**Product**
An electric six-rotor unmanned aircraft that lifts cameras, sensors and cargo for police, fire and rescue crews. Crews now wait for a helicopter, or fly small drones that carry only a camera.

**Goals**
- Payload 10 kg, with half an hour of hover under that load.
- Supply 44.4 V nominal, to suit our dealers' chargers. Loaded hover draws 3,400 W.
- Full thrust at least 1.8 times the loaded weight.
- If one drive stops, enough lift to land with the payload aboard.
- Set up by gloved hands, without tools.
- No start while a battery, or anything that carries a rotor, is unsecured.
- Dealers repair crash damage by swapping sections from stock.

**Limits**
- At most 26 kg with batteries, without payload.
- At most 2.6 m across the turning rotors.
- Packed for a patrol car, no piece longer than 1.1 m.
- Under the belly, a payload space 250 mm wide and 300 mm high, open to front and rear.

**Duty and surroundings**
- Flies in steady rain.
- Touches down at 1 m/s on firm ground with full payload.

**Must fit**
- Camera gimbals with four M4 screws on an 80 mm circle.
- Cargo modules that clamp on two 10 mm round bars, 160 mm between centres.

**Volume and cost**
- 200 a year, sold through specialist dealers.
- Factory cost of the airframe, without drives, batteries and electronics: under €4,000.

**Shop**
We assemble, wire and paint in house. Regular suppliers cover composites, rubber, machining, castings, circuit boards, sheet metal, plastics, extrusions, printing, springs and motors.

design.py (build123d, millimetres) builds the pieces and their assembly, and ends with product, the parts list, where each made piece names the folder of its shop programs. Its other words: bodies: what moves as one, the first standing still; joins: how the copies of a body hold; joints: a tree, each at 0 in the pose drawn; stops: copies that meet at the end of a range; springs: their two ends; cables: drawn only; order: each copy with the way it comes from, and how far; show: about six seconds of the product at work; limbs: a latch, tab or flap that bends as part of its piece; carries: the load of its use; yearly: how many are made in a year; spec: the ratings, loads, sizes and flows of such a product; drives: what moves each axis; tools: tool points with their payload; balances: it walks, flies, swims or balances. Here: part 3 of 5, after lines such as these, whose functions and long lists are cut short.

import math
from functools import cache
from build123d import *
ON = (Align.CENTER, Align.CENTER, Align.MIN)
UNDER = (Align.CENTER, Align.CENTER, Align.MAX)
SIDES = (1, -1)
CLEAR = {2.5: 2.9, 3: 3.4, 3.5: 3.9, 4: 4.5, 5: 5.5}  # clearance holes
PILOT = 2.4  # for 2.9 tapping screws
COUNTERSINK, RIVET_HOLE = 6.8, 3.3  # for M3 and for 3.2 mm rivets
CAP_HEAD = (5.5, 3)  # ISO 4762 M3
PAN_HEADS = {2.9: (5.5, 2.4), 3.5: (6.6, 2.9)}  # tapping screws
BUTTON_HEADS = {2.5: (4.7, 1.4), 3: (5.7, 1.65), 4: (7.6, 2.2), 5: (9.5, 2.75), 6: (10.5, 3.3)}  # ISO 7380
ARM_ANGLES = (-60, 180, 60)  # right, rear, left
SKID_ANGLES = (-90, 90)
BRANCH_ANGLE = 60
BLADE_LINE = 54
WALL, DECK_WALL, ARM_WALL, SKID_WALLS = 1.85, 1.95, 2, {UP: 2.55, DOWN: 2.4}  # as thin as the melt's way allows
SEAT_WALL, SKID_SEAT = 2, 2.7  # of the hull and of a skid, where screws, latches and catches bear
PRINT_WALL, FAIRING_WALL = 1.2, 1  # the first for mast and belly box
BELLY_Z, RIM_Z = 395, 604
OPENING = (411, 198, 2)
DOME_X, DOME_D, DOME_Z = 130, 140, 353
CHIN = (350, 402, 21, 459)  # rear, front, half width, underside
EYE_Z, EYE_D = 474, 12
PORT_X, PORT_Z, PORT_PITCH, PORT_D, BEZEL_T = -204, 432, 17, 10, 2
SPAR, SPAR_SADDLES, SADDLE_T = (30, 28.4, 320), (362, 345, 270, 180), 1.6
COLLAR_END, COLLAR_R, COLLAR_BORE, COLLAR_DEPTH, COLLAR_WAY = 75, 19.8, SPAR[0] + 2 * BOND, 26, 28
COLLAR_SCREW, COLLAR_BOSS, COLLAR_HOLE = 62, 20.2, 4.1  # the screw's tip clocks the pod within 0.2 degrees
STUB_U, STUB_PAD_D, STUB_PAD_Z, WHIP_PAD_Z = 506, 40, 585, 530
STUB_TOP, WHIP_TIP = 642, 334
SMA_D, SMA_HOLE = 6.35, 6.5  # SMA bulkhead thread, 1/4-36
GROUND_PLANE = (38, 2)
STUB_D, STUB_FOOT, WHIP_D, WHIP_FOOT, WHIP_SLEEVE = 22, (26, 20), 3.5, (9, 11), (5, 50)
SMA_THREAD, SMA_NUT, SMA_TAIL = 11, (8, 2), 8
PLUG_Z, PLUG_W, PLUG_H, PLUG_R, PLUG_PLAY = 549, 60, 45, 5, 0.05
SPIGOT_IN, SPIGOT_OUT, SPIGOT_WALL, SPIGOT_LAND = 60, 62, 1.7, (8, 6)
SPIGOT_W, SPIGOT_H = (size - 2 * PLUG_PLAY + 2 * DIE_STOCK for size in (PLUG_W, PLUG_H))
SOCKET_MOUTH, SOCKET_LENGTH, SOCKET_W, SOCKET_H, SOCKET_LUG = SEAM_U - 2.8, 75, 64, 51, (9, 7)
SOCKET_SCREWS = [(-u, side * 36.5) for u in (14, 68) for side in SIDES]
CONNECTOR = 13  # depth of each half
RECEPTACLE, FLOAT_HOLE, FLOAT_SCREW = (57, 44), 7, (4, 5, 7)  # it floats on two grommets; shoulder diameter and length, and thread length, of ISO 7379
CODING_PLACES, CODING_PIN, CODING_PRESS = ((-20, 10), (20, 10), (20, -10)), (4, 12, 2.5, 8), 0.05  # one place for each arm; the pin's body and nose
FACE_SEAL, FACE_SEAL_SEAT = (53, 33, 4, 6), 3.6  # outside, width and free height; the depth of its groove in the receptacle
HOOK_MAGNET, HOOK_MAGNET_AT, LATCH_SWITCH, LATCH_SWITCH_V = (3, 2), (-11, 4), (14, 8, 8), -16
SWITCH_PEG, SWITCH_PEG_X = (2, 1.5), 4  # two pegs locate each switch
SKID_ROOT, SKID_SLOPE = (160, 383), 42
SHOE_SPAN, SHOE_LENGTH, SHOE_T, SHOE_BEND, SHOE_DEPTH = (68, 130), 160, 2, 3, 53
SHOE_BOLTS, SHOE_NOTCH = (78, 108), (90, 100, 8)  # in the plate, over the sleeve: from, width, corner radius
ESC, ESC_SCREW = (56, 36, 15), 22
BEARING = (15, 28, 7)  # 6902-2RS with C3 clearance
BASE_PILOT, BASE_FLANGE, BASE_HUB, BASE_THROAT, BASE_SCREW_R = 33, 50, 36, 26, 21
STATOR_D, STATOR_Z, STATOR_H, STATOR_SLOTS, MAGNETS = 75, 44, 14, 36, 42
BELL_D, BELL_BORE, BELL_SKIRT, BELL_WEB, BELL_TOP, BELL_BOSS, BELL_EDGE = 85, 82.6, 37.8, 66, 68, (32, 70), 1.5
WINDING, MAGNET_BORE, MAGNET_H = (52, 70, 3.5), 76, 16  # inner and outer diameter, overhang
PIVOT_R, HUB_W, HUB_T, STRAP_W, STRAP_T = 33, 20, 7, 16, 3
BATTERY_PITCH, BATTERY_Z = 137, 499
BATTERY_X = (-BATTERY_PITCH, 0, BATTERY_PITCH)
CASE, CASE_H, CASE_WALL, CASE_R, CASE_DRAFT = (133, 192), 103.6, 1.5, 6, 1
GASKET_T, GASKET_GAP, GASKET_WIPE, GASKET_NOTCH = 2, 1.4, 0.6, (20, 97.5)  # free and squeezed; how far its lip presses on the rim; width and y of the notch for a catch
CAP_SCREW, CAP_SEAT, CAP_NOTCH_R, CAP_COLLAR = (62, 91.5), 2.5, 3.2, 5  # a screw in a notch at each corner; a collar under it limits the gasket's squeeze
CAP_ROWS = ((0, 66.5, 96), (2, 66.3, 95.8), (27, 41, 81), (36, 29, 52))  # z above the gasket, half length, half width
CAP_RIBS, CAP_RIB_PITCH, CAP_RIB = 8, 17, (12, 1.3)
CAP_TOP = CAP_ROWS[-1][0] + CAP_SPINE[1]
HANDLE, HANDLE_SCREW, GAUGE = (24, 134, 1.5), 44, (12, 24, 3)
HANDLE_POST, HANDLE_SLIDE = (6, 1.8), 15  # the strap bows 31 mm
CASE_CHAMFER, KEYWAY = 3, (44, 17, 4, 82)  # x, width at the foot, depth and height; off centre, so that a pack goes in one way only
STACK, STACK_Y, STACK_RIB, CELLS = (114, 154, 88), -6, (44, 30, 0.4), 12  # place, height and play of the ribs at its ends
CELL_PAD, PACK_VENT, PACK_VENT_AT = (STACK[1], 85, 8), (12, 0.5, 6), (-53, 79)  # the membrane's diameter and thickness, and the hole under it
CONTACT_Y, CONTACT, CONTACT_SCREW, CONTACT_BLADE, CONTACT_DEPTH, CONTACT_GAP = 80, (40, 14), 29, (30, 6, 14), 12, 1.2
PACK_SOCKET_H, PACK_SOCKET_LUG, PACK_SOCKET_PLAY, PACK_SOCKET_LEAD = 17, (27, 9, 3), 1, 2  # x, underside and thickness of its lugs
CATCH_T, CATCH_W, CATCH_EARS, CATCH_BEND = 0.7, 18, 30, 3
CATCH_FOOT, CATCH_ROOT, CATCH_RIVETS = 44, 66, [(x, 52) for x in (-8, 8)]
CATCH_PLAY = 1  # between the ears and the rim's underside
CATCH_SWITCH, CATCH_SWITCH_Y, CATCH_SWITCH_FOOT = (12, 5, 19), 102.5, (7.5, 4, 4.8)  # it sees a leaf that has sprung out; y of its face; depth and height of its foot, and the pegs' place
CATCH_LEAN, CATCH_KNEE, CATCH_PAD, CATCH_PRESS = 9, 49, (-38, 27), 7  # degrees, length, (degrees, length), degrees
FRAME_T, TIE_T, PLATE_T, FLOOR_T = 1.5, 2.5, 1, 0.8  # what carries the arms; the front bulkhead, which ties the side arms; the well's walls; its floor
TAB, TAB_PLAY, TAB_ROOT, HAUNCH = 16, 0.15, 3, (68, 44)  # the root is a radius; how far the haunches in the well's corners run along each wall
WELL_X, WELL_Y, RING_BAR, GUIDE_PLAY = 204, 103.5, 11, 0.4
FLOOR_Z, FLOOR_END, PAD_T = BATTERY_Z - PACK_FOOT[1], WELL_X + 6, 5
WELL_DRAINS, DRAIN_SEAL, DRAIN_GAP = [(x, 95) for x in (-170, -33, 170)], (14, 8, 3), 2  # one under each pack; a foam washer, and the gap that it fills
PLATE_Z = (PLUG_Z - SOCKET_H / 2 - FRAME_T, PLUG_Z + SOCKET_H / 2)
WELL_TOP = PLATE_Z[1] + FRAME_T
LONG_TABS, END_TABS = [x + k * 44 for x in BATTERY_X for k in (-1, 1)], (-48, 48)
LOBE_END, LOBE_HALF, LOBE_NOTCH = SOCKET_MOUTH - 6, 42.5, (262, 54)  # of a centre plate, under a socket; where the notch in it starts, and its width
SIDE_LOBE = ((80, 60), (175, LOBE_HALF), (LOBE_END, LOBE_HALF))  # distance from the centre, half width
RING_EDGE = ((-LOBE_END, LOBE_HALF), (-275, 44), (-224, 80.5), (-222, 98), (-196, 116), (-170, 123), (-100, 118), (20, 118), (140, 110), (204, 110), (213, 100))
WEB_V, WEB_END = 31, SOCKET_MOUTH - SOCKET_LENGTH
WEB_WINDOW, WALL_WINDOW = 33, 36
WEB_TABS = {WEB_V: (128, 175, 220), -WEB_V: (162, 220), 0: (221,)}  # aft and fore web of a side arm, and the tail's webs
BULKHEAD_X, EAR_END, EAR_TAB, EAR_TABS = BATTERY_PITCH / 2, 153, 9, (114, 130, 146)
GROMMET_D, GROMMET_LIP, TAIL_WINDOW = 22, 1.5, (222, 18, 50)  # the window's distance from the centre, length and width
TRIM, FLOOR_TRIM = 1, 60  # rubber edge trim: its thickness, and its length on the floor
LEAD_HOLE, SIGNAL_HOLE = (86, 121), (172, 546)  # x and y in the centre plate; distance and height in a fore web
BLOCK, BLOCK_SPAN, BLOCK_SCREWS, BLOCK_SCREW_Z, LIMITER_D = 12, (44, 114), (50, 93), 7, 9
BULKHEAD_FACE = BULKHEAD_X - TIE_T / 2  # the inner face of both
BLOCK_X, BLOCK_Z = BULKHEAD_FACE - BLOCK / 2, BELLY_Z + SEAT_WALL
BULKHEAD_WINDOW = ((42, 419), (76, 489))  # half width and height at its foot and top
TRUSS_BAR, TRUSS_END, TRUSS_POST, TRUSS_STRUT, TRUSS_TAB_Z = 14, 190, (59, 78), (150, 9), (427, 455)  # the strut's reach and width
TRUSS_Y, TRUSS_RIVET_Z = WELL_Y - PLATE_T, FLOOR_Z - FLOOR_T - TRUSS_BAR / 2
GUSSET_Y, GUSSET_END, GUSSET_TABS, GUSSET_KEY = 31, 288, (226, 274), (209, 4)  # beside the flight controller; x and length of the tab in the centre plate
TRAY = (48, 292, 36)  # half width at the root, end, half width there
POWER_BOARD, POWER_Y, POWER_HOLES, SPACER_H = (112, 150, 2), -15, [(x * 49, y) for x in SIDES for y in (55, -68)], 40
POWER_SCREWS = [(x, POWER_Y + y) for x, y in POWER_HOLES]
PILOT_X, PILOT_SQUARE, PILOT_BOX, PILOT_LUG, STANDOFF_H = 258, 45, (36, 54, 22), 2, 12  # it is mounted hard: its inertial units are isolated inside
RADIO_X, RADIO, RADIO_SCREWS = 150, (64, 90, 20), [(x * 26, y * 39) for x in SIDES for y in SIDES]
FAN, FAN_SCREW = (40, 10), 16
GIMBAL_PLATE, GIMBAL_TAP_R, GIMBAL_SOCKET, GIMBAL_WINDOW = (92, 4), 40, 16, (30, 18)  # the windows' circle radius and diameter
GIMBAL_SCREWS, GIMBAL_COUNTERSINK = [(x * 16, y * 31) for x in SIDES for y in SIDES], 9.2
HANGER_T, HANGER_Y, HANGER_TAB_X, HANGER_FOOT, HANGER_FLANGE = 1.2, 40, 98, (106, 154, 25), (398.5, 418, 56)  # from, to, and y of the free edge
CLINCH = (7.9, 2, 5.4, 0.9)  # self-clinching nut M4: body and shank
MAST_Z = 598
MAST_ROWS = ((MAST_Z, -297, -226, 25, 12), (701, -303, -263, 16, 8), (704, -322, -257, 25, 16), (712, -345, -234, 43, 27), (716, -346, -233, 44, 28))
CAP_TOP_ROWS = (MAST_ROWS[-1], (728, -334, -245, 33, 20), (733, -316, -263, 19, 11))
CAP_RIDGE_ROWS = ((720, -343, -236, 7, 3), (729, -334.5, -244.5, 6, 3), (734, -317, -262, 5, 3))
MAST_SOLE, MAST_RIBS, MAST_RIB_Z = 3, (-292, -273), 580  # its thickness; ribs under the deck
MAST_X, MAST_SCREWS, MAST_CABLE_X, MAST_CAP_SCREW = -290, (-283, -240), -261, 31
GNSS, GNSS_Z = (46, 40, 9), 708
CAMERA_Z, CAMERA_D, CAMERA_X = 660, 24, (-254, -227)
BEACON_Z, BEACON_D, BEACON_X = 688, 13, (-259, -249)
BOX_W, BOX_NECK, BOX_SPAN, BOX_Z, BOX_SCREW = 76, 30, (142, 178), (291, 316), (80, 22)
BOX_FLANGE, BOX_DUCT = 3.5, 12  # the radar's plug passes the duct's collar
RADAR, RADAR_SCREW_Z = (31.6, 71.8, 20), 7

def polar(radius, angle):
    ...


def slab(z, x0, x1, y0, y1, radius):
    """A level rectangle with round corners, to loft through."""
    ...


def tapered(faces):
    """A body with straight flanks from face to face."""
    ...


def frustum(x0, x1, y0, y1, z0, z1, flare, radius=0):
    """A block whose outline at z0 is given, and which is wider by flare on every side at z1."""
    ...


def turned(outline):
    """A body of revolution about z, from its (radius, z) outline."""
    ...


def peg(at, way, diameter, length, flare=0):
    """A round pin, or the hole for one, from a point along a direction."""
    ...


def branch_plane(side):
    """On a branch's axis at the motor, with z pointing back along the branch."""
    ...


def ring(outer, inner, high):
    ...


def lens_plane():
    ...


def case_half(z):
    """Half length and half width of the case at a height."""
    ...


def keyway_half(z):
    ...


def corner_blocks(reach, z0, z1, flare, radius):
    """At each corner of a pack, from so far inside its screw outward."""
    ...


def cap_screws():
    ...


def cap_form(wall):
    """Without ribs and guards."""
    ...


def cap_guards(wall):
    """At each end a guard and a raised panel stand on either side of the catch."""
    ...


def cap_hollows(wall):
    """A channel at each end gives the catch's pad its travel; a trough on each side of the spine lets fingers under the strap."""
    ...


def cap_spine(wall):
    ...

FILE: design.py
@cache
def cap_outside():
    _, (z1, x1, _), (z2, x2, _), _ = CAP_ROWS
    rib_w, rib_h = CAP_RIB
    with BuildPart() as cap:
        add(cap_form(0))
        for k in range(CAP_RIBS):
            y = (k - (CAP_RIBS - 1) / 2) * CAP_RIB_PITCH
            rows = ((z1 + 0.5, x1 - 0.6, 0.8), (z1 + 3, x1 - 0.8, 0.7), (z2 - 0.5, x2 + rib_h, 0.2), (z2 + 0.3, x2 - 1.5, 0))
            add(tapered([slab(z, -x, x, y - rib_w / 2 - grow, y + rib_w / 2 + grow, 0) for z, x, grow in rows]))
        add([*cap_guards(0), cap_spine(0)])
        add([*cap_hollows(0), *corner_blocks(CAP_NOTCH_R, CAP_SEAT, CAP_TOP, 0.6, CAP_NOTCH_R)], mode=Mode.SUBTRACT)
        add([peg((0, side * HANDLE_SCREW, CAP_TOP + HANDLE_POST[1]), (0, 0, -1), HANDLE_POST[0], 3, 0.04) for side in SIDES])
    return cap.part


@cache
def cap_room():
    """With two bosses for the handle's screws"""
    with BuildPart() as room:
        add([cap_form(CASE_WALL), *cap_guards(CASE_WALL), cap_spine(CASE_WALL)])
        add([*cap_hollows(CASE_WALL), *corner_blocks(CAP_NOTCH_R + CASE_WALL, -2, CAP_TOP, 0.65, CAP_NOTCH_R + CASE_WALL)], mode=Mode.SUBTRACT)
        add([peg((0, side * HANDLE_SCREW, CAP_TOP - 9.5), (0, 0, 1), HANDLE_POST[0], 9, 0.1) for side in SIDES], mode=Mode.SUBTRACT)
    return room.part


@cache
def cap_lugs():
    """Ribs that reach into the case and locate cap and gasket, and the collars under the screws"""
    x, y = (size / 2 - CASE_WALL - 0.15 for size in CASE)
    with BuildPart() as lugs:
        for angle, reach, places in ((0, x, (-55, 55)), (180, x, (-55, 55)), (90, y, (-40, 40)), (270, y, (-40, 40))):
            for place in places:
                rows = ((-4.5, reach - 0.3, 0), (0, reach, 0.05), (0.5, reach + 0.6, 0.06), (2.5, reach + 0.7, 0.09), (9, reach - 3.2, 0.17))
                add(tapered([slab(z, reach - 3.4 - grow, x1, place - 0.5 - grow, place + 0.5 + grow, 0) for z, x1, grow in rows]).rotate(Axis.Z, angle))
        add([ring(CAP_COLLAR, CLEAR[3], GASKET_GAP).moved(Pos(*at, -GASKET_GAP)) for at in cap_screws()])
    return lugs.part


def cap_holes():
    return [*(peg((0, side * HANDLE_SCREW, CAP_TOP - 8), (0, 0, 1), PILOT, 10.5, 0.09) for side in SIDES), peg((0, 0, CAP_TOP - 3), (0, 0, 1), 4, 4, 0.05),
            *(peg((*at, -1), (0, 0, 1), CLEAR[3], CAP_SEAT + 2) for at in cap_screws())]


def make_battery_cap():
    with BuildPart() as cap:
        add(cap_outside())
        add([cap_room(), *cap_holes()], mode=Mode.SUBTRACT)
        add(cap_lugs())
    return cap.part


def make_pack_gasket():
    """Closed-cell EPDM, drawn free: the cap squeezes it 30 %. Its lip wipes the rim and the next pack's lip, and so shuts the battery opening"""
    inner_x, inner_y = (size / 2 - CASE_WALL for size in CASE)
    with BuildSketch() as opening:
        Rectangle(2 * inner_x, 2 * inner_y)
        with Locations(*[(i * inner_x, j * inner_y) for i in SIDES for j in SIDES]):
            RectangleRounded(*(2 * (half - at + CAP_COLLAR / 2 + 3.3) for half, at in zip((inner_x, inner_y), CAP_SCREW)), 4, mode=Mode.SUBTRACT)
    with BuildPart() as gasket:
        with BuildSketch():
            RectangleRounded(BATTERY_PITCH + GASKET_WIPE, OPENING[1] + 2 * GASKET_WIPE, OPENING[2])
            add(opening.sketch, mode=Mode.SUBTRACT)
            with GridLocations(0, 2 * GASKET_NOTCH[1] + 10, 1, 2):
                Rectangle(GASKET_NOTCH[0], 10, mode=Mode.SUBTRACT)
            with Locations(*cap_screws()):
                Circle(CAP_COLLAR / 2 + 0.1, mode=Mode.SUBTRACT)
        extrude(amount=GASKET_T)
    return gasket.part


def make_cell_pad():
    """Soft open-cell foam, 2 kPa, drawn free. One covers each outer pouch, and together they let the stack swell by 11 mm"""
    with BuildPart() as pad:
        with BuildSketch():
            RectangleRounded(*CELL_PAD[:2], 3)
        extrude(amount=CELL_PAD[2])
    return pad.part


def make_battery_handle():
    """A strap that slides on the cap's posts and bows up when it is pulled."""
    width, length, thick = HANDLE
    with BuildPart() as handle:
        with BuildSketch():
            RectangleRounded(width, length, 4)
            RectangleRounded(GAUGE[0] + 1, GAUGE[1] + 1, 2, mode=Mode.SUBTRACT)
            with GridLocations(0, 2 * HANDLE_SCREW + HANDLE_SLIDE, 1, 2):
                SlotCenterToCenter(HANDLE_SLIDE, HANDLE_POST[0] + 0.5, rotation=90, mode=Mode.SUBTRACT)
        extrude(amount=thick)
    return handle.part


def catch_line():
    """The catch's inner face, before its bends are rounded: along the case wall, and out of it."""
    root = Vector(CATCH_ROOT, 0)
    knee = root + Vector(*polar(CATCH_KNEE, CATCH_LEAN))
    return [Vector(CATCH_FOOT, 0), root, knee, knee + Vector(*polar(CATCH_PAD[1], CATCH_PAD[0]))]


def catch_ear():
    """How far up the wall the ears end."""
    return RIM_Z - SEAT_WALL - CATCH_PLAY - BATTERY_Z


def make_battery_catch():
    """A leaf whose ears spring under the rim; pressing its pad frees them."""
    foot, root, knee, tip = catch_line()
    lean, pad = (Vector(*polar(CATCH_T, angle + 90)) for angle in (CATCH_LEAN, CATCH_PAD[0]))
    mitre = lambda a, b: (a + b) * (CATCH_T ** 2 / (CATCH_T ** 2 + a.dot(b)))
    flat = Vector(0, CATCH_T)
    back = [tip + pad, knee + mitre(lean, pad), root + mitre(flat, lean), foot + flat]
    ears = root + (knee - root) * ((catch_ear() - root.X) / (knee.X - root.X))
    with BuildPart() as catch:
        with BuildSketch(Plane.YZ) as side:
            Polygon(*[(p.X, p.Y) for p in (foot, root, knee, tip, *back)], align=None)
            for at, radius in ((root, CATCH_BEND + CATCH_T), (back[2], CATCH_BEND), (knee, CATCH_BEND), (back[1], CATCH_BEND + CATCH_T)):
                fillet(side.vertices().sort_by_distance(at)[0], radius)
        extrude(amount=CATCH_EARS / 2, both=True)
        with BuildSketch(Plane(origin=(0, ears.X, ears.Y), x_dir=(1, 0, 0), z_dir=(0, *polar(1, CATCH_LEAN)))):
            with GridLocations(CATCH_W + CATCH_EARS, 0, 2, 1):
                Rectangle(CATCH_EARS, 80)
        extrude(amount=60, mode=Mode.SUBTRACT)
        with Locations(*CATCH_RIVETS):
            Cylinder(RIVET_HOLE / 2, 3, mode=Mode.SUBTRACT)
    return catch.part


def make_well_pad():
    """Soft EPDM sponge, 15 kPa, drawn free: a pack's weight squeezes it 30 % with 10 N, and it seals round the contacts"""
    width, deep = (size + 1 for size in CONTACT)
    with BuildPart() as pad:
        with BuildSketch():
            RectangleRounded(width + 2 * PAD_T, deep + 2 * PAD_T, PAD_T + 1.5)
            RectangleRounded(width, deep, 1.5, mode=Mode.SUBTRACT)
        extrude(amount=PAD_T)
    return pad.part


def make_drain_seal():
    """Closed-cell EPDM, drawn free: a standpipe squeezes it a third against the well's floor"""
    return ring(*DRAIN_SEAL)


# ---------------------------------------------------------------- Centre frame

def slots(places, length, thick, angle=0):
    """Slots for the tabs of a plate that stands across."""
    with BuildSketch() as cut:
        with Locations(*places):
            Rectangle(length + 2 * TAB_PLAY, thick + 2 * TAB_PLAY, rotation=angle)
    return cut.sketch


def plate(sketch, thick):
    with BuildPart() as flat:
        extrude(sketch, thick)
    return flat.part


def bulkhead_slots(y, length):
    """For the front bulkhead and for the thinner rear one."""
    return [slots([(side * (BULKHEAD_FACE + thick / 2), y)], length, thick, 90) for side, thick in zip(SIDES, (TIE_T, FRAME_T))]

def centre_plate(z):
    """Two of these rings hold the three sockets between their lobes. Their tabs pass the well's walls and guide the packs, whose taper they follow."""
    level = z + FRAME_T - BATTERY_Z
    pack_x, pack_y = (half + GUIDE_PLAY for half in case_half(level))
    inner_x, inner_y = WELL_X + PLATE_T, WELL_Y + PLATE_T
    keys = [x + KEYWAY[0] for x in BATTERY_X]
    with BuildSketch() as outside:
        Polygon(*((x, -y) for x, y in RING_EDGE), *RING_EDGE[::-1], align=None)
        for angle in ARM_ANGLES[::2]:
            with PolarLocations(0, 1, angle):
                Polygon(*((u, -v) for u, v in SIDE_LOBE), *SIDE_LOBE[::-1], align=None)
        fillet([corner for corner in outside.vertices() if math.hypot(corner.X, corner.Y) < LOBE_END], 12)
    end = BATTERY_PITCH + pack_x
    corner = ((inner_x, inner_y - HAUNCH[1]), (end, pack_y - 14), (end, pack_y), (end - 14, pack_y), (inner_x - HAUNCH[0], inner_y))
    with BuildSketch() as well:
        Polygon(*[(i * x, j * y) for i, j in ((1, 1), (-1, 1), (-1, -1), (1, -1)) for x, y in corner[::i * j]], align=None)
        fillet([at for at in well.vertices() if abs(abs(at.X) - end) + abs(abs(at.Y) - pack_y) < 0.01], CASE_R + GUIDE_PLAY)
        for x in LONG_TABS[1:]:
            # A key runs in a pack's keyway
            width, reach = (2 * (keyway_half(level) - GUIDE_PLAY), pack_y - KEYWAY[2]) if x in keys else (TAB, pack_y)
            with Locations(*[(x, side * inner_y) for side in SIDES]):
                RectangleRounded(width, 2 * (inner_y - reach), 2, mode=Mode.SUBTRACT)
        fillet([at for at in well.vertices() if abs(at.Y) > inner_y - 0.01 and abs(at.X) < BATTERY_PITCH - TAB], TAB_ROOT)
    with BuildSketch() as ring_plate:
        add(outside.sketch)
        add(well.sketch, mode=Mode.SUBTRACT)
        add(slots([(BULKHEAD_X, side * y) for y in EAR_TABS for side in SIDES], EAR_TAB, TIE_T, 90), mode=Mode.SUBTRACT)
        if z == PLATE_Z[0]:
            add(slots([(GUSSET_KEY[0], side * GUSSET_Y) for side in SIDES], GUSSET_KEY[1], PLATE_T), mode=Mode.SUBTRACT)
            with Locations(*[(LEAD_HOLE[0], side * LEAD_HOLE[1]) for side in SIDES]):
                Circle(GROMMET_D / 2, mode=Mode.SUBTRACT)
        else:
            with Locations(*[(x, side * (CATCH_SWITCH_Y + CATCH_SWITCH_FOOT[2])) for x in BATTERY_X for side in SIDES]), GridLocations(2 * SWITCH_PEG_X, 0, 2, 1):
                Circle(SWITCH_PEG[0] / 2 + 0.1, mode=Mode.SUBTRACT)
        for angle, hand in zip(ARM_ANGLES, (-1, 0, 1)):
            with PolarLocations(0, 1, angle):
                with Locations(*[(SOCKET_MOUTH + u, v) for u, v in SOCKET_SCREWS]):
                    Circle(CLEAR[4] / 2, mode=Mode.SUBTRACT)
                with Locations((SOCKET_MOUTH, 0)):
                    RectangleRounded(2 * (SOCKET_MOUTH - LOBE_NOTCH[0]), LOBE_NOTCH[1], 20, mode=Mode.SUBTRACT)
                add(slots([(u, v) for v in (WEB_V, -WEB_V) for u in WEB_TABS[hand * v]], TAB, FRAME_T), mode=Mode.SUBTRACT)
                with Locations((205 if hand else TAIL_WINDOW[0], 0)):
                    SlotOverall(66, 36, mode=Mode.SUBTRACT) if hand else SlotOverall(TAIL_WINDOW[2], TAIL_WINDOW[1], rotation=90, mode=Mode.SUBTRACT)
    return plate(ring_plate.sketch, FRAME_T)


def make_lower_centre_plate():
    return centre_plate(PLATE_Z[0])


def make_upper_centre_plate():
    return centre_plate(PLATE_Z[1])


def web_root(v):
    """How far from the centre a web that runs v beside the left arm's axis meets the longeron."""
    along, across = polar(1, ARM_ANGLES[2])
    return (WELL_Y + PLATE_T - along * (v - FRAME_T / 2)) / across + TAB_PLAY


def web(start, tabs, holes):
    """Closes a box with the centre plates, from the well to a socket; a tab at its root enters the well's wall."""
    with BuildSketch() as side:
        with Locations(((start + WEB_END) / 2, 0)):
            Rectangle(WEB_END - start, SOCKET_H)
        with Locations(*[(u, 0) for u in tabs]):
            Rectangle(TAB, SOCKET_H + 2 * FRAME_T)
        with Locations((start, 0)):
            Rectangle(5, TAB)
        for u, z, diameter in holes:
            with Locations((u, z - PLUG_Z)):
                Circle(diameter / 2, mode=Mode.SUBTRACT)
    return plate(side.sketch, FRAME_T)


def make_aft_web():
    return web(web_root(WEB_V), WEB_TABS[WEB_V], [(u, PLUG_Z, WEB_WINDOW) for u in (128, 169, 210)])


def make_fore_web():
    return web(web_root(-WEB_V), WEB_TABS[-WEB_V], [(*SIGNAL_HOLE, GROMMET_D), (210, PLUG_Z, WEB_WINDOW)])


def make_tail_web():
    return web(WELL_X + PLATE_T + 1, WEB_TABS[0], [])


def well_wall(half, haunch, keys, windows):
    """A wall of the battery well, y up from its floor, with slots for the haunches and tabs of both centre plates."""
    levels = [z + FRAME_T / 2 - FLOOR_Z for z in PLATE_Z]
    with BuildSketch() as wall:
        Rectangle(2 * half, WELL_TOP - FLOOR_Z, align=ON[1:])
        add(slots([(side * half, z) for side in SIDES for z in levels], 2 * haunch, FRAME_T), mode=Mode.SUBTRACT)
        for x in keys:
            add(slots([(x, z) for z in levels], TAB + 2 * TAB_ROOT, FRAME_T), mode=Mode.SUBTRACT)
        with Locations(*[(x, PLUG_Z - FLOOR_Z) for x in windows]):
            Circle(WALL_WINDOW / 2, mode=Mode.SUBTRACT)
    return wall.sketch


def ear_notches():
    """In a longeron, open at the top."""
    return bulkhead_slots(PLUG_Z + FRAME_T + TAB_PLAY - FLOOR_Z, SOCKET_H + 2 * FRAME_T)


def make_longeron():
    """Its tabs go on through the floor, and are riveted to a truss."""
    web_tabs = [(Vector(web_root(v) - 1.2, v).rotate(Axis.Z, ARM_ANGLES[2]).X, PLUG_Z - FLOOR_Z) for v in (WEB_V, -WEB_V)]
    with BuildSketch() as wall:
        add(well_wall(WELL_X + PLATE_T / 2, HAUNCH[0], LONG_TABS[1:-1], (-180, -138, -96, -42, -2, 46, 130, 176)))
        add(ear_notches(), mode=Mode.SUBTRACT)
        add(slots(web_tabs, TAB, 4, 90), mode=Mode.SUBTRACT)
        with Locations(*[(x, TRUSS_RIVET_Z - FLOOR_Z) for x in LONG_TABS]):
            Rectangle(TAB, TRUSS_BAR + 2 * FLOOR_T)
            Circle(RIVET_HOLE / 2, mode=Mode.SUBTRACT)
    return plate(wall.sketch, PLATE_T)


def make_truss():
    """y is the height. A post stands on each skid block and holds the bulkhead's edge; it is slid up behind the longeron's tabs."""
    top, under, foot = FLOOR_Z - FLOOR_T, FLOOR_Z - FLOOR_T - TRUSS_BAR, BLOCK_Z + 4
    (inner, outer), (reach, strut), (low, high) = TRUSS_POST, TRUSS_STRUT, TRUSS_TAB_Z
    toe, knee = BLOCK_X - BLOCK / 2 - 6, BLOCK_Z + BLOCK + 8
    with BuildSketch() as truss:
        Polygon((0, top), (0, under), (inner, under), (inner, knee + 6), (toe, knee - 4), (toe, foot), (outer, foot), (reach, under), (TRUSS_END, under), (TRUSS_END, top), align=None)
        with BuildSketch(mode=Mode.SUBTRACT) as window:
            Polygon((outer, foot + 1.5 * strut), (reach - 1.35 * strut, under), (outer, under), align=None)
            fillet(window.vertices(), 4)
        fillet([truss.vertices().sort_by_distance(at)[0] for at in ((inner, under), (reach, under))], 8)
        add(slots([(BLOCK_X, BLOCK_Z + BLOCK / 2 - TAB_PLAY)], BLOCK, BLOCK), mode=Mode.SUBTRACT)
        mirror(about=Plane.YZ)
        for side, thick in zip(SIDES, (TIE_T, FRAME_T)):
            add(slots([(side * (BULKHEAD_FACE + thick / 2), (low + high + TRUSS_BAR + 1) / 2)], high - low + TRUSS_BAR + 1, thick, 90), mode=Mode.SUBTRACT)
        with Locations(*[(x, TRUSS_RIVET_Z) for x in LONG_TABS]):
            Circle(RIVET_HOLE / 2, mode=Mode.SUBTRACT)
    return plate(truss.sketch, PLATE_T)


def make_tray_gusset():
    """y up from the floor. Two of these stiffen the avionics tray, so that it rings far above the rotors."""
    root, top, (key_x, key) = WELL_X + PLATE_T, PLATE_Z[0] - FLOOR_Z, GUSSET_KEY
    with BuildSketch() as gusset:
        Polygon((root, 0), (GUSSET_END, 0), (GUSSET_END, 4), (PILOT_X - 20, 13), (key_x + key, top), (root, top), align=None)
        with Locations(*[(x, 0) for x in GUSSET_TABS]):
            Rectangle(TAB, 2 * FLOOR_T)
        with Locations((key_x, top)):
            Rectangle(key, 2 * FRAME_T)
    return plate(gusset.sketch, PLATE_T)


def hanger_web():
    """x along the aircraft and y up, between the ends of its two bends."""
    rear, sole, top = BULKHEAD_FACE + TIE_T + 2 * HANGER_T, DOME_Z + SEAT_WALL + 2 * HANGER_T, FLOOR_Z - FLOOR_T
    (heel, toe, _), (low, high, _) = HANGER_FOOT, HANGER_FLANGE
    corners = ((rear, low), (rear + 6, low), (heel - 4, sole + 8), (heel, sole + 4), (heel, sole), (toe, sole), (toe, sole + 8), (HANGER_TAB_X + 10, top), (HANGER_TAB_X - 10, top), (rear + 3, high), (rear, high))
    with BuildSketch() as side:
        Polygon(*corners, align=None)
        with BuildSketch(mode=Mode.SUBTRACT) as window:
            Polygon((rear + 12, low + 10), (heel + 4, sole + 13), (toe - 13, sole + 13), (HANGER_TAB_X, top - 10), align=None)
            fillet(window.vertices(), 4)
        with Locations((HANGER_TAB_X, top)):
            Rectangle(TAB, 2 * FLOOR_T)
    return side.sketch


def hanger_holes():
    """x and y of the nuts in the foot; y and z of the screw in the flange."""
    return [(DOME_X + x, y) for x, y in GIMBAL_SCREWS if y > 0], (BLOCK_SCREWS[0], BLOCK_Z + BLOCK_SCREW_Z)


def bent_leg(length):
    """The section of a hanger's bend and flange; the flange lies on y = 0, and the web's far face on x = 0."""
    with BuildSketch() as leg:
        RectangleRounded(2 * length, 8 * HANGER_T, 2 * HANGER_T, align=Align.MIN)
        with Locations((HANGER_T, HANGER_T)):
            RectangleRounded(2 * length, 8 * HANGER_T, HANGER_T, align=Align.MIN, mode=Mode.SUBTRACT)
        Rectangle(length, 2 * HANGER_T, align=Align.MIN, mode=Mode.INTERSECT)
    return leg.sketch


@cache
def make_left_hanger():
    """Its flange lies under a block screw, its tab in the floor, and its foot on the limiters in the dome."""
    (heel, toe, foot_y), (low, high, flange_y) = HANGER_FOOT, HANGER_FLANGE
    inner, outer, face, sole = HANGER_Y - HANGER_T / 2, HANGER_Y + HANGER_T / 2, BULKHEAD_FACE + TIE_T, DOME_Z + SEAT_WALL
    nuts, screw_at = hanger_holes()
    with BuildPart() as hanger:
        with BuildSketch(Plane.XZ.offset(-outer)):
            add(hanger_web())
        extrude(amount=HANGER_T)
        with BuildSketch(Plane(origin=(toe, outer, sole), x_dir=(0, -1, 0), z_dir=(-1, 0, 0))):
            add(bent_leg(outer - foot_y))
        extrude(amount=toe - heel)
        with BuildSketch(Plane(origin=(face, inner, high), x_dir=(0, 1, 0), z_dir=(0, 0, -1))):
            add(bent_leg(flange_y - inner))
        extrude(amount=high - low)
        add([*(peg((x, y, sole), (0, 0, 1), CLINCH[2], HANGER_T) for x, y in nuts), peg((face, *screw_at), (1, 0, 0), CLEAR[4], HANGER_T)], mode=Mode.SUBTRACT)
    return hanger.part


def make_right_hanger():
    with BuildPart() as hanger:
        add(make_left_hanger())
        mirror(about=Plane.XZ, mode=Mode.REPLACE)
    return hanger.part


def make_end_bulkhead():
    with BuildSketch() as wall:
        add(well_wall(WELL_Y, HAUNCH[1] - PLATE_T, (), (-72, 0, 72)))
        with Locations(*[(y, 0) for y in END_TABS]):
            Rectangle(TAB, 2 * FLOOR_T)
        add(slots([(side * WEB_V, PLUG_Z - FLOOR_Z) for side in SIDES], TAB, FRAME_T, 90), mode=Mode.SUBTRACT)
    return plate(wall.sketch, PLATE_T)


def bulkhead_window():
    """Narrow at the foot, where the skids' moment comes in."""
    with BuildSketch() as window:
        Polygon(*[(side * half, z - BLOCK_Z) for side in SIDES for half, z in BULKHEAD_WINDOW[::side]], align=None)
        fillet(window.vertices().group_by(Axis.Y)[0], 24)
        fillet(window.vertices().group_by(Axis.Y)[-1], 9)
    return window.sketch


def bulkhead(thick, ear_end, ear_tabs):
    """Stands between two packs, with its ears between the centre plates, a tab in each truss and the skid blocks at its foot; y up from the belly."""
    floor, middle, (low, high) = FLOOR_Z - BLOCK_Z, PLUG_Z - BLOCK_Z, TRUSS_TAB_Z
    with BuildSketch() as wall:
        Rectangle(2 * TRUSS_Y, floor, align=ON[1:])
        with Locations((0, floor - FLOOR_T)):
            Rectangle(2 * WELL_Y, WELL_TOP - FLOOR_Z + FLOOR_T, align=ON[1:])
        with Locations((0, low - BLOCK_Z)):
            Rectangle(2 * WELL_Y, high - low, align=ON[1:])
        with Locations((0, middle)):
            Rectangle(2 * ear_end, SOCKET_H)
        for y in ear_tabs:
            with Locations(*[(side * y, middle) for side in SIDES]):
                Rectangle(EAR_TAB, SOCKET_H + 2 * FRAME_T)
        add(bulkhead_window(), mode=Mode.SUBTRACT)
        if ear_tabs:
            with Locations(*[(side * ear_tabs[1], middle) for side in SIDES]):
                Circle(12, mode=Mode.SUBTRACT)
        for foot, top in ((floor + 4, middle - 31), (middle - 16, middle + 12)):
            with Locations(*[(side * 47, (foot + top) / 2) for side in SIDES]):
                RectangleRounded(82, top - foot, (top - foot) / 2 - 1, mode=Mode.SUBTRACT)
        with Locations(*[(side * y, BLOCK_SCREW_Z) for y in BLOCK_SCREWS for side in SIDES]):
            Circle(2.1, mode=Mode.SUBTRACT)
    return plate(wall.sketch, thick)


def make_front_bulkhead():
    """Ties the two side arms together across the well."""
    return bulkhead(TIE_T, EAR_END, EAR_TABS)


def make_rear_bulkhead():
    return bulkhead(FRAME_T, WELL_Y + RING_BAR, ())


def floor_screws():
    """Contact blocks, power board, radio and the flight controller's standoffs."""
    contacts = [(x + side * CONTACT_SCREW, CONTACT_Y) for x in BATTERY_X for side in SIDES]
    standoffs = [(PILOT_X + x * PILOT_SQUARE / 2, y * PILOT_SQUARE / 2) for x in SIDES for y in SIDES]
    return contacts, POWER_SCREWS, [(RADIO_X + x, y) for x, y in RADIO_SCREWS], standoffs


def make_well_floor():
    """Lies on the trusses, and roofs power board and radio; bonded to the well's walls, it is a tray with a drain under each pack. Its tongue is the avionics tray."""
    root, end, tip = TRAY
    with BuildSketch() as floor:
        RectangleRounded(2 * FLOOR_END, 2 * WELL_Y + 10, 7)
        Polygon((WELL_X, -root), (end, -tip), (end, tip), (WELL_X, root), align=None)
        add(slots([(x, side * (WELL_Y + PLATE_T / 2)) for x in LONG_TABS for side in SIDES], TAB, PLATE_T), mode=Mode.SUBTRACT)
        add(slots([(side * (WELL_X + PLATE_T / 2), y) for y in END_TABS for side in SIDES], TAB, PLATE_T, 90), mode=Mode.SUBTRACT)
        add(slots([(x, side * GUSSET_Y) for x in GUSSET_TABS for side in SIDES], TAB, PLATE_T), mode=Mode.SUBTRACT)
        add(slots([(HANGER_TAB_X, side * HANGER_Y) for side in SIDES], TAB, HANGER_T), mode=Mode.SUBTRACT)
        add(bulkhead_slots(0, 2 * WELL_Y), mode=Mode.SUBTRACT)
        with Locations(*[(x, CONTACT_Y) for x in BATTERY_X]):
            RectangleRounded(CONTACT[0] + 0.5, CONTACT[1] + 0.5, 1, mode=Mode.SUBTRACT)
        with Locations(*[place for group in floor_screws() for place in group]):
            Circle(CLEAR[3] / 2, mode=Mode.SUBTRACT)
        with Locations(*WELL_DRAINS):
            Circle(DRAIN_SEAL[1] / 2, mode=Mode.SUBTRACT)
        with Locations((PILOT_X, 0)):
            RectangleRounded(34, 34, 12, mode=Mode.SUBTRACT)
    return plate(floor.sketch, FLOOR_T)


def block_taps():
    """Entry point, direction, thread and depth: two for a shoe, then two through from the bulkhead's side."""
    return [*(((0, y, 0), (0, 0, 1), 5, BLOCK) for y in SHOE_BOLTS), *(((BLOCK / 2, y, BLOCK_SCREW_Z), (-1, 0, 0), 4, BLOCK) for y in BLOCK_SCREWS)]


def make_skid_block():
    start, end = BLOCK_SPAN
    with BuildPart() as block:
        with Locations((0, (start + end) / 2)):
            Box(BLOCK, end - start, BLOCK, align=ON)
        add([peg(*tap) for tap in block_taps()], mode=Mode.SUBTRACT)
    return block.part


def make_limiter():
    """Takes the clamping force of a shoe bolt or a gimbal screw off the shell."""
    return ring(LIMITER_D, CLEAR[5], SEAT_WALL)


def make_gimbal_plate():
    """Four M4 on an 80 mm circle take a gimbal; its socket sits in the middle"""
    diameter, thick = GIMBAL_PLATE
    with BuildPart() as disc:
        Cylinder(diameter / 2, thick, align=ON)
        Hole(GIMBAL_SOCKET / 2 + 0.1)
        with PolarLocations(GIMBAL_TAP_R, 4, 45):
            Hole(2)
        with PolarLocations(GIMBAL_WINDOW[0], 4):
            Hole(GIMBAL_WINDOW[1] / 2)
        with Locations(*[Plane(origin=at, z_dir=(0, 0, -1)) for at in GIMBAL_SCREWS]):
            CounterSinkHole(CLEAR[4] / 2, GIMBAL_COUNTERSINK / 2, thick, 90)
    return disc.part


# ---------------------------------------------------------------- Mast, belly box and bezel

def stacked(rows, wall=0):
    return tapered([slab(z, rear + wall, front - wall, wall - half, half - wall, radius - wall) for z, rear, front, half, radius in rows])


def make_mast():
    foot, neck, *_, brim = MAST_ROWS
    sole = [a + (b - a) * MAST_SOLE / (neck[0] - foot[0]) for a, b in zip(foot, neck)]
    with BuildPart() as mast:
        add(stacked(MAST_ROWS))
        add(peg((CAMERA_X[0] - 10, 0, CAMERA_Z), (1, 0, 0), CAMERA_D + 6, CAMERA_X[1] - CAMERA_X[0] + 4))
        add(frustum(BEACON_X[0] - 8, BEACON_X[1] - 4, -9, 9, neck[0] - 3, CAMERA_Z, 3, 3))
        add(stacked([sole, neck, (GNSS_Z + 1, *neck[1:])], PRINT_WALL), mode=Mode.SUBTRACT)
        add(stacked([(GNSS_Z, -328, -251, 28, 19), (brim[0] - 2, *brim[1:]), brim], PRINT_WALL + 0.3), mode=Mode.SUBTRACT)
        add([peg((x, 0, MAST_Z), (0, 0, 1), 7, 11) for x in MAST_SCREWS])
        add([peg((MAST_X, side * MAST_CAP_SCREW, brim[0]), (0, 0, -1), 9, 7) for side in SIDES])
        add([peg((x, 0, MAST_Z), (0, 0, 1), d, 12) for x, d in (*((x, PILOT) for x in MAST_SCREWS), (MAST_CABLE_X, 14))], mode=Mode.SUBTRACT)
        with Locations(*[Plane(origin=(MAST_X, side * MAST_CAP_SCREW, brim[0] - 16), z_dir=(0, 0, -1)) for side in SIDES]):
            CounterBoreHole(CLEAR[3] / 2, 3.1, 13, 17)
        for z, diameter, (seat, _) in ((CAMERA_Z, CAMERA_D, CAMERA_X), (BEACON_Z, BEACON_D, BEACON_X)):
            add(peg((seat, 0, z), (1, 0, 0), diameter + 0.3, 40), mode=Mode.SUBTRACT)
            add(peg((seat, 0, z), (-1, 0, 0), 7, 14), mode=Mode.SUBTRACT)
    return mast.part


def make_mast_cap():
    brim = CAP_TOP_ROWS[0]
    with BuildPart() as cap:
        add([stacked(CAP_TOP_ROWS), stacked(CAP_RIDGE_ROWS)])
        add(stacked([brim, *((row[0] - PRINT_WALL, *row[1:]) for row in CAP_TOP_ROWS[1:])], PRINT_WALL + 0.3), mode=Mode.SUBTRACT)
        with Locations(*[(MAST_X, side * MAST_CAP_SCREW, brim[0]) for side in SIDES]):
            Cylinder(3.5, 9.5, align=ON)
            Cylinder(PILOT / 2, 8, align=ON, mode=Mode.SUBTRACT)
    return cap.part


def make_belly_box():
    inner, outer = BOX_SPAN
    bottom, top = BOX_Z
    roof = BELLY_Z - SHOE_T
    neck = lambda z, x0, x1, wall: slab(z, x0 + wall, x1 - wall, wall - BOX_NECK / 2, BOX_NECK / 2 - wall, 4 - wall)
    with BuildPart() as box:
        add(frustum(inner, outer, -BOX_W / 2, BOX_W / 2, bottom, top, 0, 2))
        add(tapered([neck(top - 1, inner + 1, outer - 3, 0), neck(roof - 2, SHOE_SPAN[0] + 2, BOX_SCREW[0] + 11, 0)]))
        add(frustum(SHOE_SPAN[0] + 1, BOX_SCREW[0] + 9, -BOX_SCREW[1] - 5, BOX_SCREW[1] + 5, roof - BOX_FLANGE, roof, 0, 4))
        add(frustum(inner + 2, outer - 2, 2 - BOX_W / 2, BOX_W / 2 - 2, bottom, top - 2, 0, 1), mode=Mode.SUBTRACT)
        add(tapered([neck(top - 3, inner + 4, outer - 2, PRINT_WALL), neck(roof - 4, SHOE_SPAN[0] + 5, BOX_SCREW[0] + 12.5, PRINT_WALL)]), mode=Mode.SUBTRACT)
        # A collar locates the box, and lines the cable's way through shoe and belly
        add(peg((BOX_SCREW[0], 0, roof), (0, 0, 1), BOX_DUCT - 0.5, SHOE_T + SEAT_WALL))
        add(peg((BOX_SCREW[0], 0, BELLY_Z + SEAT_WALL), (0, 0, -1), BOX_DUCT - 3.5, SEAT_WALL + SHOE_T + 6), mode=Mode.SUBTRACT)
        add([peg((BOX_SCREW[0], side * BOX_SCREW[1], roof), (0, 0, -1), CLEAR[3], BOX_FLANGE) for side in SIDES], mode=Mode.SUBTRACT)
        add([peg(((inner + outer) / 2, side * BOX_W / 2, bottom + RADAR_SCREW_Z), (0, -side, 0), CLEAR[3], 3) for side in SIDES], mode=Mode.SUBTRACT)
    return box.part


def make_port_bezel():
    with BuildPart() as bezel:
        with BuildSketch():
            SlotCenterToCenter(PORT_PITCH, 21, rotation=90)
        extrude(amount=BEZEL_T + 1.5)
        with BuildSketch(Plane.XY.offset(BEZEL_T)):
            SlotCenterToCenter(PORT_PITCH, 17, rotation=90)
        extrude(amount=2, mode=Mode.SUBTRACT)
        with GridLocations(0, PORT_PITCH, 1, 2):
            Hole(PORT_D / 2 + 0.15)
    return bezel.part


# ---------------------------------------------------------------- Bought parts

def screw(d, length, head, socket):
    """A shank below z = 0, under a head of (radius, z) outline with a hexagon socket."""
    tip, top = 0.12 * d, head[-1][1]
    with BuildPart() as body:
        add(turned([(0, -length), (d / 2 - tip, -length), (d / 2, tip - length), *head, (0, top)]))
        with BuildSketch(Plane.XY.offset(top)):
            RegularPolygon(socket / 2, 6, major_radius=False)
        extrude(amount=-0.4 * d, mode=Mode.SUBTRACT)
    return body.part


def make_hub_screw():
    across, high = CAP_HEAD
    return screw(3, 12, [(1.5, 0), (across / 2, 0), (across / 2, 0.9 * high), (0.45 * across, high)], 2.5)


def button_screw(d, length):
    across, high = BUTTON_HEADS[d]
    return screw(d, length, [(d / 2, 0), (across / 2, 0), (across / 2, 0.2 * high), (0.4 * across, 0.65 * high), (0.23 * across, high)], 0.6 * d)


def countersunk_screw(d, length):
    return screw(d, length, [(d / 2, -0.62 * d), (1.12 * d, 0)], 0.64 * d)


def tapping_screw(d, length):
    across, high = PAN_HEADS[d]
    return turned([(0, -length), (0.1 * d, -length), (d / 2, 0.8 * d - length), (d / 2, 0), (across / 2, 0), (across / 2, 0.58 * high), (0.33 * across, high), (0, high)])


def blind_rivet(grip, tail):
    """As set."""
    return turned([(0, -grip - tail), (1.6, -grip - tail), (2.3, -grip - 1), (2.3, -grip), (1.6, -grip), (1.6, 0), (3, 0), (2.2, 0.8), (0.9, 1), (0.9, -grip), (0, -grip)])


def make_clinch_nut():
    body, high, shank, deep = CLINCH
    return turned([(2, -deep), (shank / 2, -deep), (shank / 2, 0), (body / 2, 0), (body / 2, high), (2, high)])


def window_trim(wall):
    """Lines a bulkhead's window."""
    with BuildPart() as rubber:
        for z, thick, lip in ((-TRIM, TRIM, GROMMET_LIP), (0, wall, 0), (wall, TRIM, GROMMET_LIP)):
            with BuildSketch(Plane.XY.offset(z)):
                add(offset(bulkhead_window(), lip, mode=Mode.PRIVATE) if lip else bulkhead_window())
                add(offset(bulkhead_window(), -TRIM, mode=Mode.PRIVATE), mode=Mode.SUBTRACT)
            extrude(amount=thick)
    return rubber.part


def make_floor_trim():
    """Covers the floor's rear edge, which lies on x = 0, where the rear arm's leads pass."""
    with BuildPart() as rubber:
        add(frustum(-TRIM, 3, -FLOOR_TRIM / 2, FLOOR_TRIM / 2, -TRIM, FLOOR_T + TRIM, 0))
        add(frustum(0, 4, -FLOOR_TRIM, FLOOR_TRIM, 0, FLOOR_T, 0), mode=Mode.SUBTRACT)
    return rubber.part


def grommet(length, width, wall=FRAME_T):
    """Lines a round or oblong hole in a wall that lies on z = 0."""
    with BuildPart() as rubber:
        for z, thick, lip in ((-GROMMET_LIP, GROMMET_LIP, GROMMET_LIP), (0, wall, 0), (wall, GROMMET_LIP, GROMMET_LIP)):
            with BuildSketch(Plane.XY.offset(z)):
                for grow, mode in ((2 * lip, Mode.ADD), (-2 * GROMMET_LIP, Mode.SUBTRACT)):
                    SlotOverall(length + grow, width + grow, rotation=90, mode=mode) if length > width else Circle((width + grow) / 2, mode=mode)
            extrude(amount=thick)
    return rubber.part


def dowel(diameter, length):
    r, tip = diameter / 2, diameter / 10
    return turned([(0, 0), (r - tip, 0), (r, tip), (r, length - tip), (r - tip, length), (0, length)])


def puck(diameter, thick):
    return peg((0, 0, 0), (0, 0, 1), diameter, thick)


def make_spar():
    """x runs from the motor along the branch. The hole is drilled through the pod's collar, once the motor stands upright."""
    outer, bore, length = SPAR
    with BuildPart() as tube:
        with BuildSketch(Plane.YZ.offset(COLLAR_END - COLLAR_DEPTH)):
            Circle(outer / 2)
            Circle(bore / 2, mode=Mode.SUBTRACT)
        extrude(amount=length)
        add(peg((COLLAR_SCREW, 0, 0), (0, 0, 1), COLLAR_HOLE, outer), mode=Mode.SUBTRACT)
    return tube.part


def hexagon(across, high, bore):
    with BuildPart() as nut:
        with BuildSketch():
            RegularPolygon(across / 2, 6, major_radius=False)
            Circle(bore / 2, mode=Mode.SUBTRACT)
        extrude(amount=high)
    return nut.part


def o_ring(bore, cord):
    with BuildPart() as seal:
        Torus((bore + cord) / 2, cord / 2)
    return seal.part


def bearing_ring(outer, inner):
    with BuildPart() as race:
        add(ring(outer, inner, BEARING[2]))
        chamfer(race.edges().filter_by(GeomType.CIRCLE).filter_by(lambda edge: round(2 * edge.radius, 1) in BEARING), 0.3)
    return race.part


def stator_section():
    with BuildSketch() as section:
        Circle(STATOR_D / 2)
        Circle(WINDING[1] / 2 + 0.8, mode=Mode.SUBTRACT)
        with PolarLocations(STATOR_D / 2, STATOR_SLOTS, 180 / STATOR_SLOTS):
            Rectangle(5, 1.6, mode=Mode.SUBTRACT)
        with PolarLocations((WINDING[0] + STATOR_D) / 4 - 1, STATOR_SLOTS):
            Rectangle((STATOR_D - WINDING[0]) / 2, 2.2)
        Circle(WINDING[0] / 2 - 0.3)
        Circle(BASE_HUB / 2, mode=Mode.SUBTRACT)
    return section.sketch


@cache
def make_stator():
    with BuildPart() as core:
        extrude(stator_section(), STATOR_H)
    return core.part


def make_winding():
    inner, outer, overhang = WINDING
    with BuildPart() as winding:
        with BuildSketch(Plane.XZ):
            with Locations(((inner + outer) / 4, STATOR_H / 2)):
                RectangleRounded((outer - inner) / 2, STATOR_H + 2 * overhang, 2)
        revolve()
        add(make_stator(), mode=Mode.SUBTRACT)
    return winding.part


def make_magnet_ring():
    with BuildPart() as magnets:
        with BuildSketch():
            Circle(BELL_BORE / 2 - 0.02)
            Circle(MAGNET_BORE / 2, mode=Mode.SUBTRACT)
            with PolarLocations(MAGNET_BORE / 2, MAGNETS):
                Rectangle(4, 1, mode=Mode.SUBTRACT)
        extrude(amount=MAGNET_H)
    return magnets.part


def unit(size, radius, taps=()):
    """A cased unit standing on z = 0, with its tapped holes."""
    with BuildPart() as case:
        add(frustum(-size[0] / 2, size[0] / 2, -size[1] / 2, size[1] / 2, 0, size[2], 0, radius))
        for tap in taps:
            add(peg(*tap), mode=Mode.SUBTRACT)
    return case.part


# Tapped holes of bought units: entry point, direction, thread and depth
ESC_TAPS = [((0, side * ESC_SCREW, 0), (0, 0, 1), 3, 6) for side in SIDES]
PLUG_TAPS = [((CONNECTOR / 2, 0, side * (SPIGOT_H / 2 - SPIGOT_LAND[1] - 0.05)), (0, 0, -side), 3, 6) for side in SIDES]
RECEPTACLE_TAPS = [((-CONNECTOR / 2, side * RECEPTACLE[0] / 2, 0), (0, -side, 0), 3, 8) for side in SIDES]
CONTACT_TAPS = [((side * CONTACT_SCREW, 0, 0), (0, 0, -1), 3, 6) for side in SIDES]
RADIO_TAPS = [*(((x, y, RADIO[2]), (0, 0, -1), 3, 6) for x, y in RADIO_SCREWS), *(((x * FAN_SCREW, y * FAN_SCREW, 0), (0, 0, 1), 3, 6) for x in SIDES for y in SIDES)]
RADAR_TAPS = [((0, side * RADAR[1] / 2, RADAR_SCREW_Z), (0, -side, 0), 3, 7.5) for side in SIDES]
SPACER_TAPS = [((0, 0, 0), (0, 0, 1), 3, 8), ((0, 0, SPACER_H), (0, 0, -1), 3, 8)]
STANDOFF_TAPS = [((0, 0, 0), (0, 0, 1), 3, 5.5), ((0, 0, STANDOFF_H), (0, 0, -1), 3, 5.5)]
STUB_TAPS = [((0, 0, SMA_NUT[1]), (0, 0, 1), SMA_D, 7)]
WHIP_TAPS = [((0, 0, 0), (0, 0, 1), SMA_D, 8)]
# Contacts of the arm connector: y, z, diameter; two for power, two coaxial, one for signals
CONNECTOR_PINS = ((6, 8, 7), (-6, 8, 7), (12, -8, 4), (-12, -8, 4), (0, -6, 8))


def make_arm_plug():
    """From its mating face outward along x."""
    land_w, land_t = SPIGOT_LAND
    with BuildPart() as plug:
        with BuildSketch(Plane.YZ):
            RectangleRounded(SPIGOT_W - 2 * SPIGOT_WALL - 0.8, SPIGOT_H - 2 * SPIGOT_WALL - 0.8, PLUG_R - SPIGOT_WALL)
            with GridLocations(0, SPIGOT_H, 1, 2):
                Rectangle(land_w + 2.4, 2 * land_t + 0.1, mode=Mode.SUBTRACT)
        extrude(amount=CONNECTOR)
        add([peg((0, y, z), (-1, 0, 0), d, 8) for y, z, d in CONNECTOR_PINS])
        add([*(peg(*tap) for tap in PLUG_TAPS), *(peg((0, y, z), (1, 0, 0), *CODING_PIN[:2]) for y, z in CODING_PLACES)], mode=Mode.SUBTRACT)
    return plug.part


def face_seal_outline(play=0):
    length, width, wall, _ = FACE_SEAL
    with BuildSketch() as outline:
        RectangleRounded(length + 2 * play, width + 2 * play, wall + 1 + play)
        RectangleRounded(length - 2 * wall, width - 2 * wall, 1, mode=Mode.SUBTRACT)
    return outline.sketch


def make_connector_seal():
    """Drawn free: the plug squeezes it 25 % with the arm on its barb, which it keeps on its edge with 30 N, and 40 % with the arm at its stop."""
    with BuildPart() as seal:
        with BuildSketch(Plane.YZ.offset(-FACE_SEAL_SEAT)):
            add(face_seal_outline())
        extrude(amount=FACE_SEAL[3])
    return seal.part


def make_arm_receptacle():
    with BuildPart() as receptacle:
        with BuildSketch(Plane.YZ):
            RectangleRounded(*RECEPTACLE, PLUG_R)
        extrude(amount=-CONNECTOR)
        with BuildSketch(Plane.YZ):
            add(face_seal_outline(0.8))
        extrude(amount=-FACE_SEAL_SEAT, mode=Mode.SUBTRACT)
        add([peg((0, y, z), (-1, 0, 0), d + 0.2, 9) for y, z, d in CONNECTOR_PINS], mode=Mode.SUBTRACT)
        add([peg((0, y, z), (-1, 0, 0), d + 1.8, 0.8, -0.8) for y, z, d in CONNECTOR_PINS], mode=Mode.SUBTRACT)
        add([*(peg(*tap) for tap in RECEPTACLE_TAPS), *(peg((0, y, z), (-1, 0, 0), *CODING_PIN[:2]) for y, z in CODING_PLACES)], mode=Mode.SUBTRACT)
    return receptacle.part


def make_coding_pin():
    """Its nose enters an empty hole of the other half; in a wrong socket it meets another pin, 16 mm short of home."""
    body_d, body, nose_d, nose = CODING_PIN
    tight = (body_d + CODING_PRESS) / 2
    return turned([(0, -body), (tight - 0.4, -body), (tight, 0.8 - body), (tight, 0), (nose_d / 2, 0), (nose_d / 2, nose), (0, nose)])


def make_shoulder_screw():
    """Its shoulder stands on z = 0."""
    diameter, length, thread = FLOAT_SCREW
    return screw(3, thread, [(1.5, 0), (diameter / 2, 0), (diameter / 2, length), (3.5, length), (3.5, length + 3)], 2)


def make_antenna_jack():
    """Its collar lies under z = 0, its thread above."""
    with BuildPart() as jack:
        Cylinder(SMA_D / 2, SMA_THREAD, align=ON)
        with BuildSketch():
            RegularPolygon(4.75, 6, major_radius=False)
        extrude(amount=-2)
        Cylinder(2, SMA_TAIL, align=UNDER)
    return jack.part


def make_stub_antenna():
    foot_d, foot_h = STUB_FOOT
    top = STUB_TOP - STUB_PAD_Z - GROUND_PLANE[1]
    with BuildPart() as stub:
        add(turned([(0, 0), (foot_d / 2, 0), (foot_d / 2, foot_h), (STUB_D / 2, foot_h + 3), (STUB_D / 2, top), (0, top)]))
        fillet(stub.edges().sort_by(Axis.Z)[-1], 3)
        Cylinder(5.5, SMA_NUT[1], align=ON, mode=Mode.SUBTRACT)
        add([peg(*tap) for tap in STUB_TAPS], mode=Mode.SUBTRACT)
    return stub.part


def make_whip_antenna():
    (foot_d, foot_h), (sleeve_d, sleeve_h) = WHIP_FOOT, WHIP_SLEEVE
    tip, r = WHIP_PAD_Z - SMA_NUT[1] - WHIP_TIP, WHIP_D / 2
    with BuildPart() as whip:
        add(turned([(0, 0), (foot_d / 2, 0), (foot_d / 2, foot_h), (sleeve_d / 2, foot_h + 5), (sleeve_d / 2, sleeve_h), (r, sleeve_h + 2),
                    (r, tip - 9), (r + 0.4, tip - 8), (r + 0.4, tip - 1), (r, tip), (0, tip)]))
        add([peg(*tap) for tap in WHIP_TAPS], mode=Mode.SUBTRACT)
    return whip.part

def make_cell_stack():
    with BuildPart() as stack:
        Box(*STACK, align=ON)
        with BuildSketch():
            with GridLocations(STACK[0] / CELLS, STACK[1], CELLS - 1, 2):
                Rectangle(0.8, 6)
        extrude(amount=STACK[2], mode=Mode.SUBTRACT)
    return stack.part


def make_battery_socket():
    """Its mouth is flush with the case's underside."""
    (width, thick, high), (lug_x, lug_z, lug_t) = CONTACT_BLADE, PACK_SOCKET_LUG
    x, y = width / 2 + PACK_SOCKET_PLAY, thick / 2 + PACK_SOCKET_PLAY
    with BuildPart() as socket:
        add(unit((*CONTACT, PACK_SOCKET_H), 1))
        with BuildSketch(Plane.XY.offset(lug_z)):
            SlotCenterToCenter(2 * lug_x, 8)
            with GridLocations(2 * lug_x, 0, 2, 1):
                Circle(CLEAR[3] / 2, mode=Mode.SUBTRACT)
        extrude(amount=lug_t)
        add([frustum(-x, x, -y, y, 0, high + 0.5, 0), frustum(-x, x, -y, y, PACK_SOCKET_LEAD, 0, PACK_SOCKET_LEAD)], mode=Mode.SUBTRACT)
    return socket.part


def make_contact_block():
    """Its flange lies under the well's floor, at z = 0."""
    width, deep = CONTACT
    shoulder_z = BATTERY_Z - CONTACT_GAP - FLOOR_Z + FLOOR_T
    with BuildPart() as block:
        Box(2 * CONTACT_SCREW + 8, deep, 7, align=UNDER)
        Box(width, deep, CONTACT_DEPTH, align=UNDER)
        add(unit((width, deep, shoulder_z), 1))
        with Locations((0, 0, shoulder_z)):
            Box(*CONTACT_BLADE, align=ON)
        chamfer(block.edges().group_by(Axis.Z)[-1], 1.5)
        add([peg(*tap) for tap in CONTACT_TAPS], mode=Mode.SUBTRACT)
    return block.part


def hexagon_spacer(high, taps):
    with BuildPart() as spacer:
        with BuildSketch():
            RegularPolygon(2.75, 6, major_radius=False)
        extrude(amount=high)
        add([peg(*tap) for tap in taps], mode=Mode.SUBTRACT)
    return spacer.part


def switch_pegs(y):
    return [peg((side * SWITCH_PEG_X, y, 0), (0, 0, -1), *SWITCH_PEG) for side in SIDES]


def make_latch_switch():
    with BuildPart() as switch:
        add([unit(LATCH_SWITCH, 1), *switch_pegs(0)])
    return switch.part


def make_catch_switch():
    """Its face lies on y = 0, and senses at its top."""
    (width, thick, high), (deep, foot, pegs) = CATCH_SWITCH, CATCH_SWITCH_FOOT
    with BuildPart() as switch:
        add([frustum(-width / 2, width / 2, 0, thick, 0, high, 0, 1), frustum(-width / 2, width / 2, 0, deep, 0, foot, 0, 1), *switch_pegs(pegs)])
    return switch.part


def make_flight_controller():
    with BuildPart() as pilot:
        add(unit((PILOT_BOX[1], PILOT_BOX[1], PILOT_LUG), 4))
        with GridLocations(PILOT_SQUARE, PILOT_SQUARE, 2, 2):
            Hole(CLEAR[3] / 2)
        add(unit(PILOT_BOX, 3))
    return pilot.part


def make_radio():
    """A finned case; the fan sits on the fins."""
    with BuildPart() as radio:
        add(unit(RADIO, 3, RADIO_TAPS))
        with Locations(*[(0, y) for y in (-38, -33, -28, -23, -10, -5, 0, 5, 10, 23, 28, 33, 38)]):
            Box(RADIO[0], 3, 5, align=ON, mode=Mode.SUBTRACT)
    return radio.part


def make_fan():
    size, thick = FAN
    with BuildPart() as fan:
        add(unit((size, size, thick), 3))
        Hole(size / 2 - 1.5)
        Cylinder(9, thick, align=ON)
        with PolarLocations(size / 2 - 6, 4):
            Box(11, 2, 1.5, align=ON)
        with GridLocations(2 * FAN_SCREW, 2 * FAN_SCREW, 2, 2):
            Hole(CLEAR[3] / 2)
    return fan.part


def eye(diameter, length):
    """A lens barrel along z, with its glass set back."""
    r = diameter / 2
    return turned([(0, 0), (r, 0), (r, length - 0.5), (r - 0.5, length), (0.8 * r, length), (0.65 * r, length - 1.5), (0, length - 0.8)])


def make_nose_camera():
    """Looks along z; its foot, on the -y side, stands on the floor of the chin."""
    with BuildPart() as camera:
        add(eye(EYE_D, 14))
        add(frustum(-9.5, 9.5, CHIN[3] + WALL - EYE_Z, 9.5, -16, 0, 0))
    return camera.part


def make_beacon():
    length = BEACON_X[1] - BEACON_X[0]
    with BuildPart() as beacon:
        Cylinder(BEACON_D / 2, length, align=ON)
        fillet(beacon.edges().sort_by(Axis.Z)[-1], 3)
    return beacon.part


def panel_fitting(thread, length, head, face):
    """A threaded barrel below z = 0 under a flange; face is how far its middle stands proud, or lies sunk."""
    across, high = head
    inner = 0.36 * thread
    return turned([(0, -length), (thread / 2, -length), (thread / 2, 0), (across / 2, 0), (across / 2, high - 0.5), (across / 2 - 0.5, high), (inner, high), (inner, high + face), (0, high + face)])


# ---------------------------------------------------------------- Places

def aim(at, way):
    """Puts a part at a point, with its z axis along a direction."""
    return Plane(origin=at, z_dir=way).location


def driven(tap, grip):
    """The seat of a screw that enters a tapped hole through so much material."""
    at, way, *_ = tap
    return aim(Vector(at) - Vector(way) * grip, -Vector(way))


FLIP = Rot(180, 0, 0)
HOME = Location()
ARMS = [Rot(0, 0, angle) for angle in ARM_ANGLES]
HANDS = SIDES * len(ARMS)  # 1: the rotor turns anticlockwise
PODS = [arm * Pos(*branch_plane(side).origin) * Rot(0, 0, 180 + side * BRANCH_ANGLE) for arm in ARMS for side in SIDES]
ROTORS = [pod * Rot(0, 0, hand * BLADE_LINE) for pod, hand in zip(PODS, HANDS)]
PIVOTS = [rotor * Rot(0, 0, angle) * Pos(PIVOT_R, 0, 0) for rotor in ROTORS for angle in (0, 180)]
LENSES = [pod * lens_plane().location for pod in PODS]
LENS_COLOURS = ("Red", "White", "Green", "Green", "White", "Red")
FLANKS = [Rot(0, 0, angle) for angle in SKID_ANGLES]
SKIDS = [flank * Pos(SKID_ROOT[0], 0, SKID_ROOT[1]) * Rot(0, SKID_SLOPE, 0) for flank in FLANKS]
SHOES = [flank * Pos(0, 0, BELLY_Z) * FLIP for flank in FLANKS]
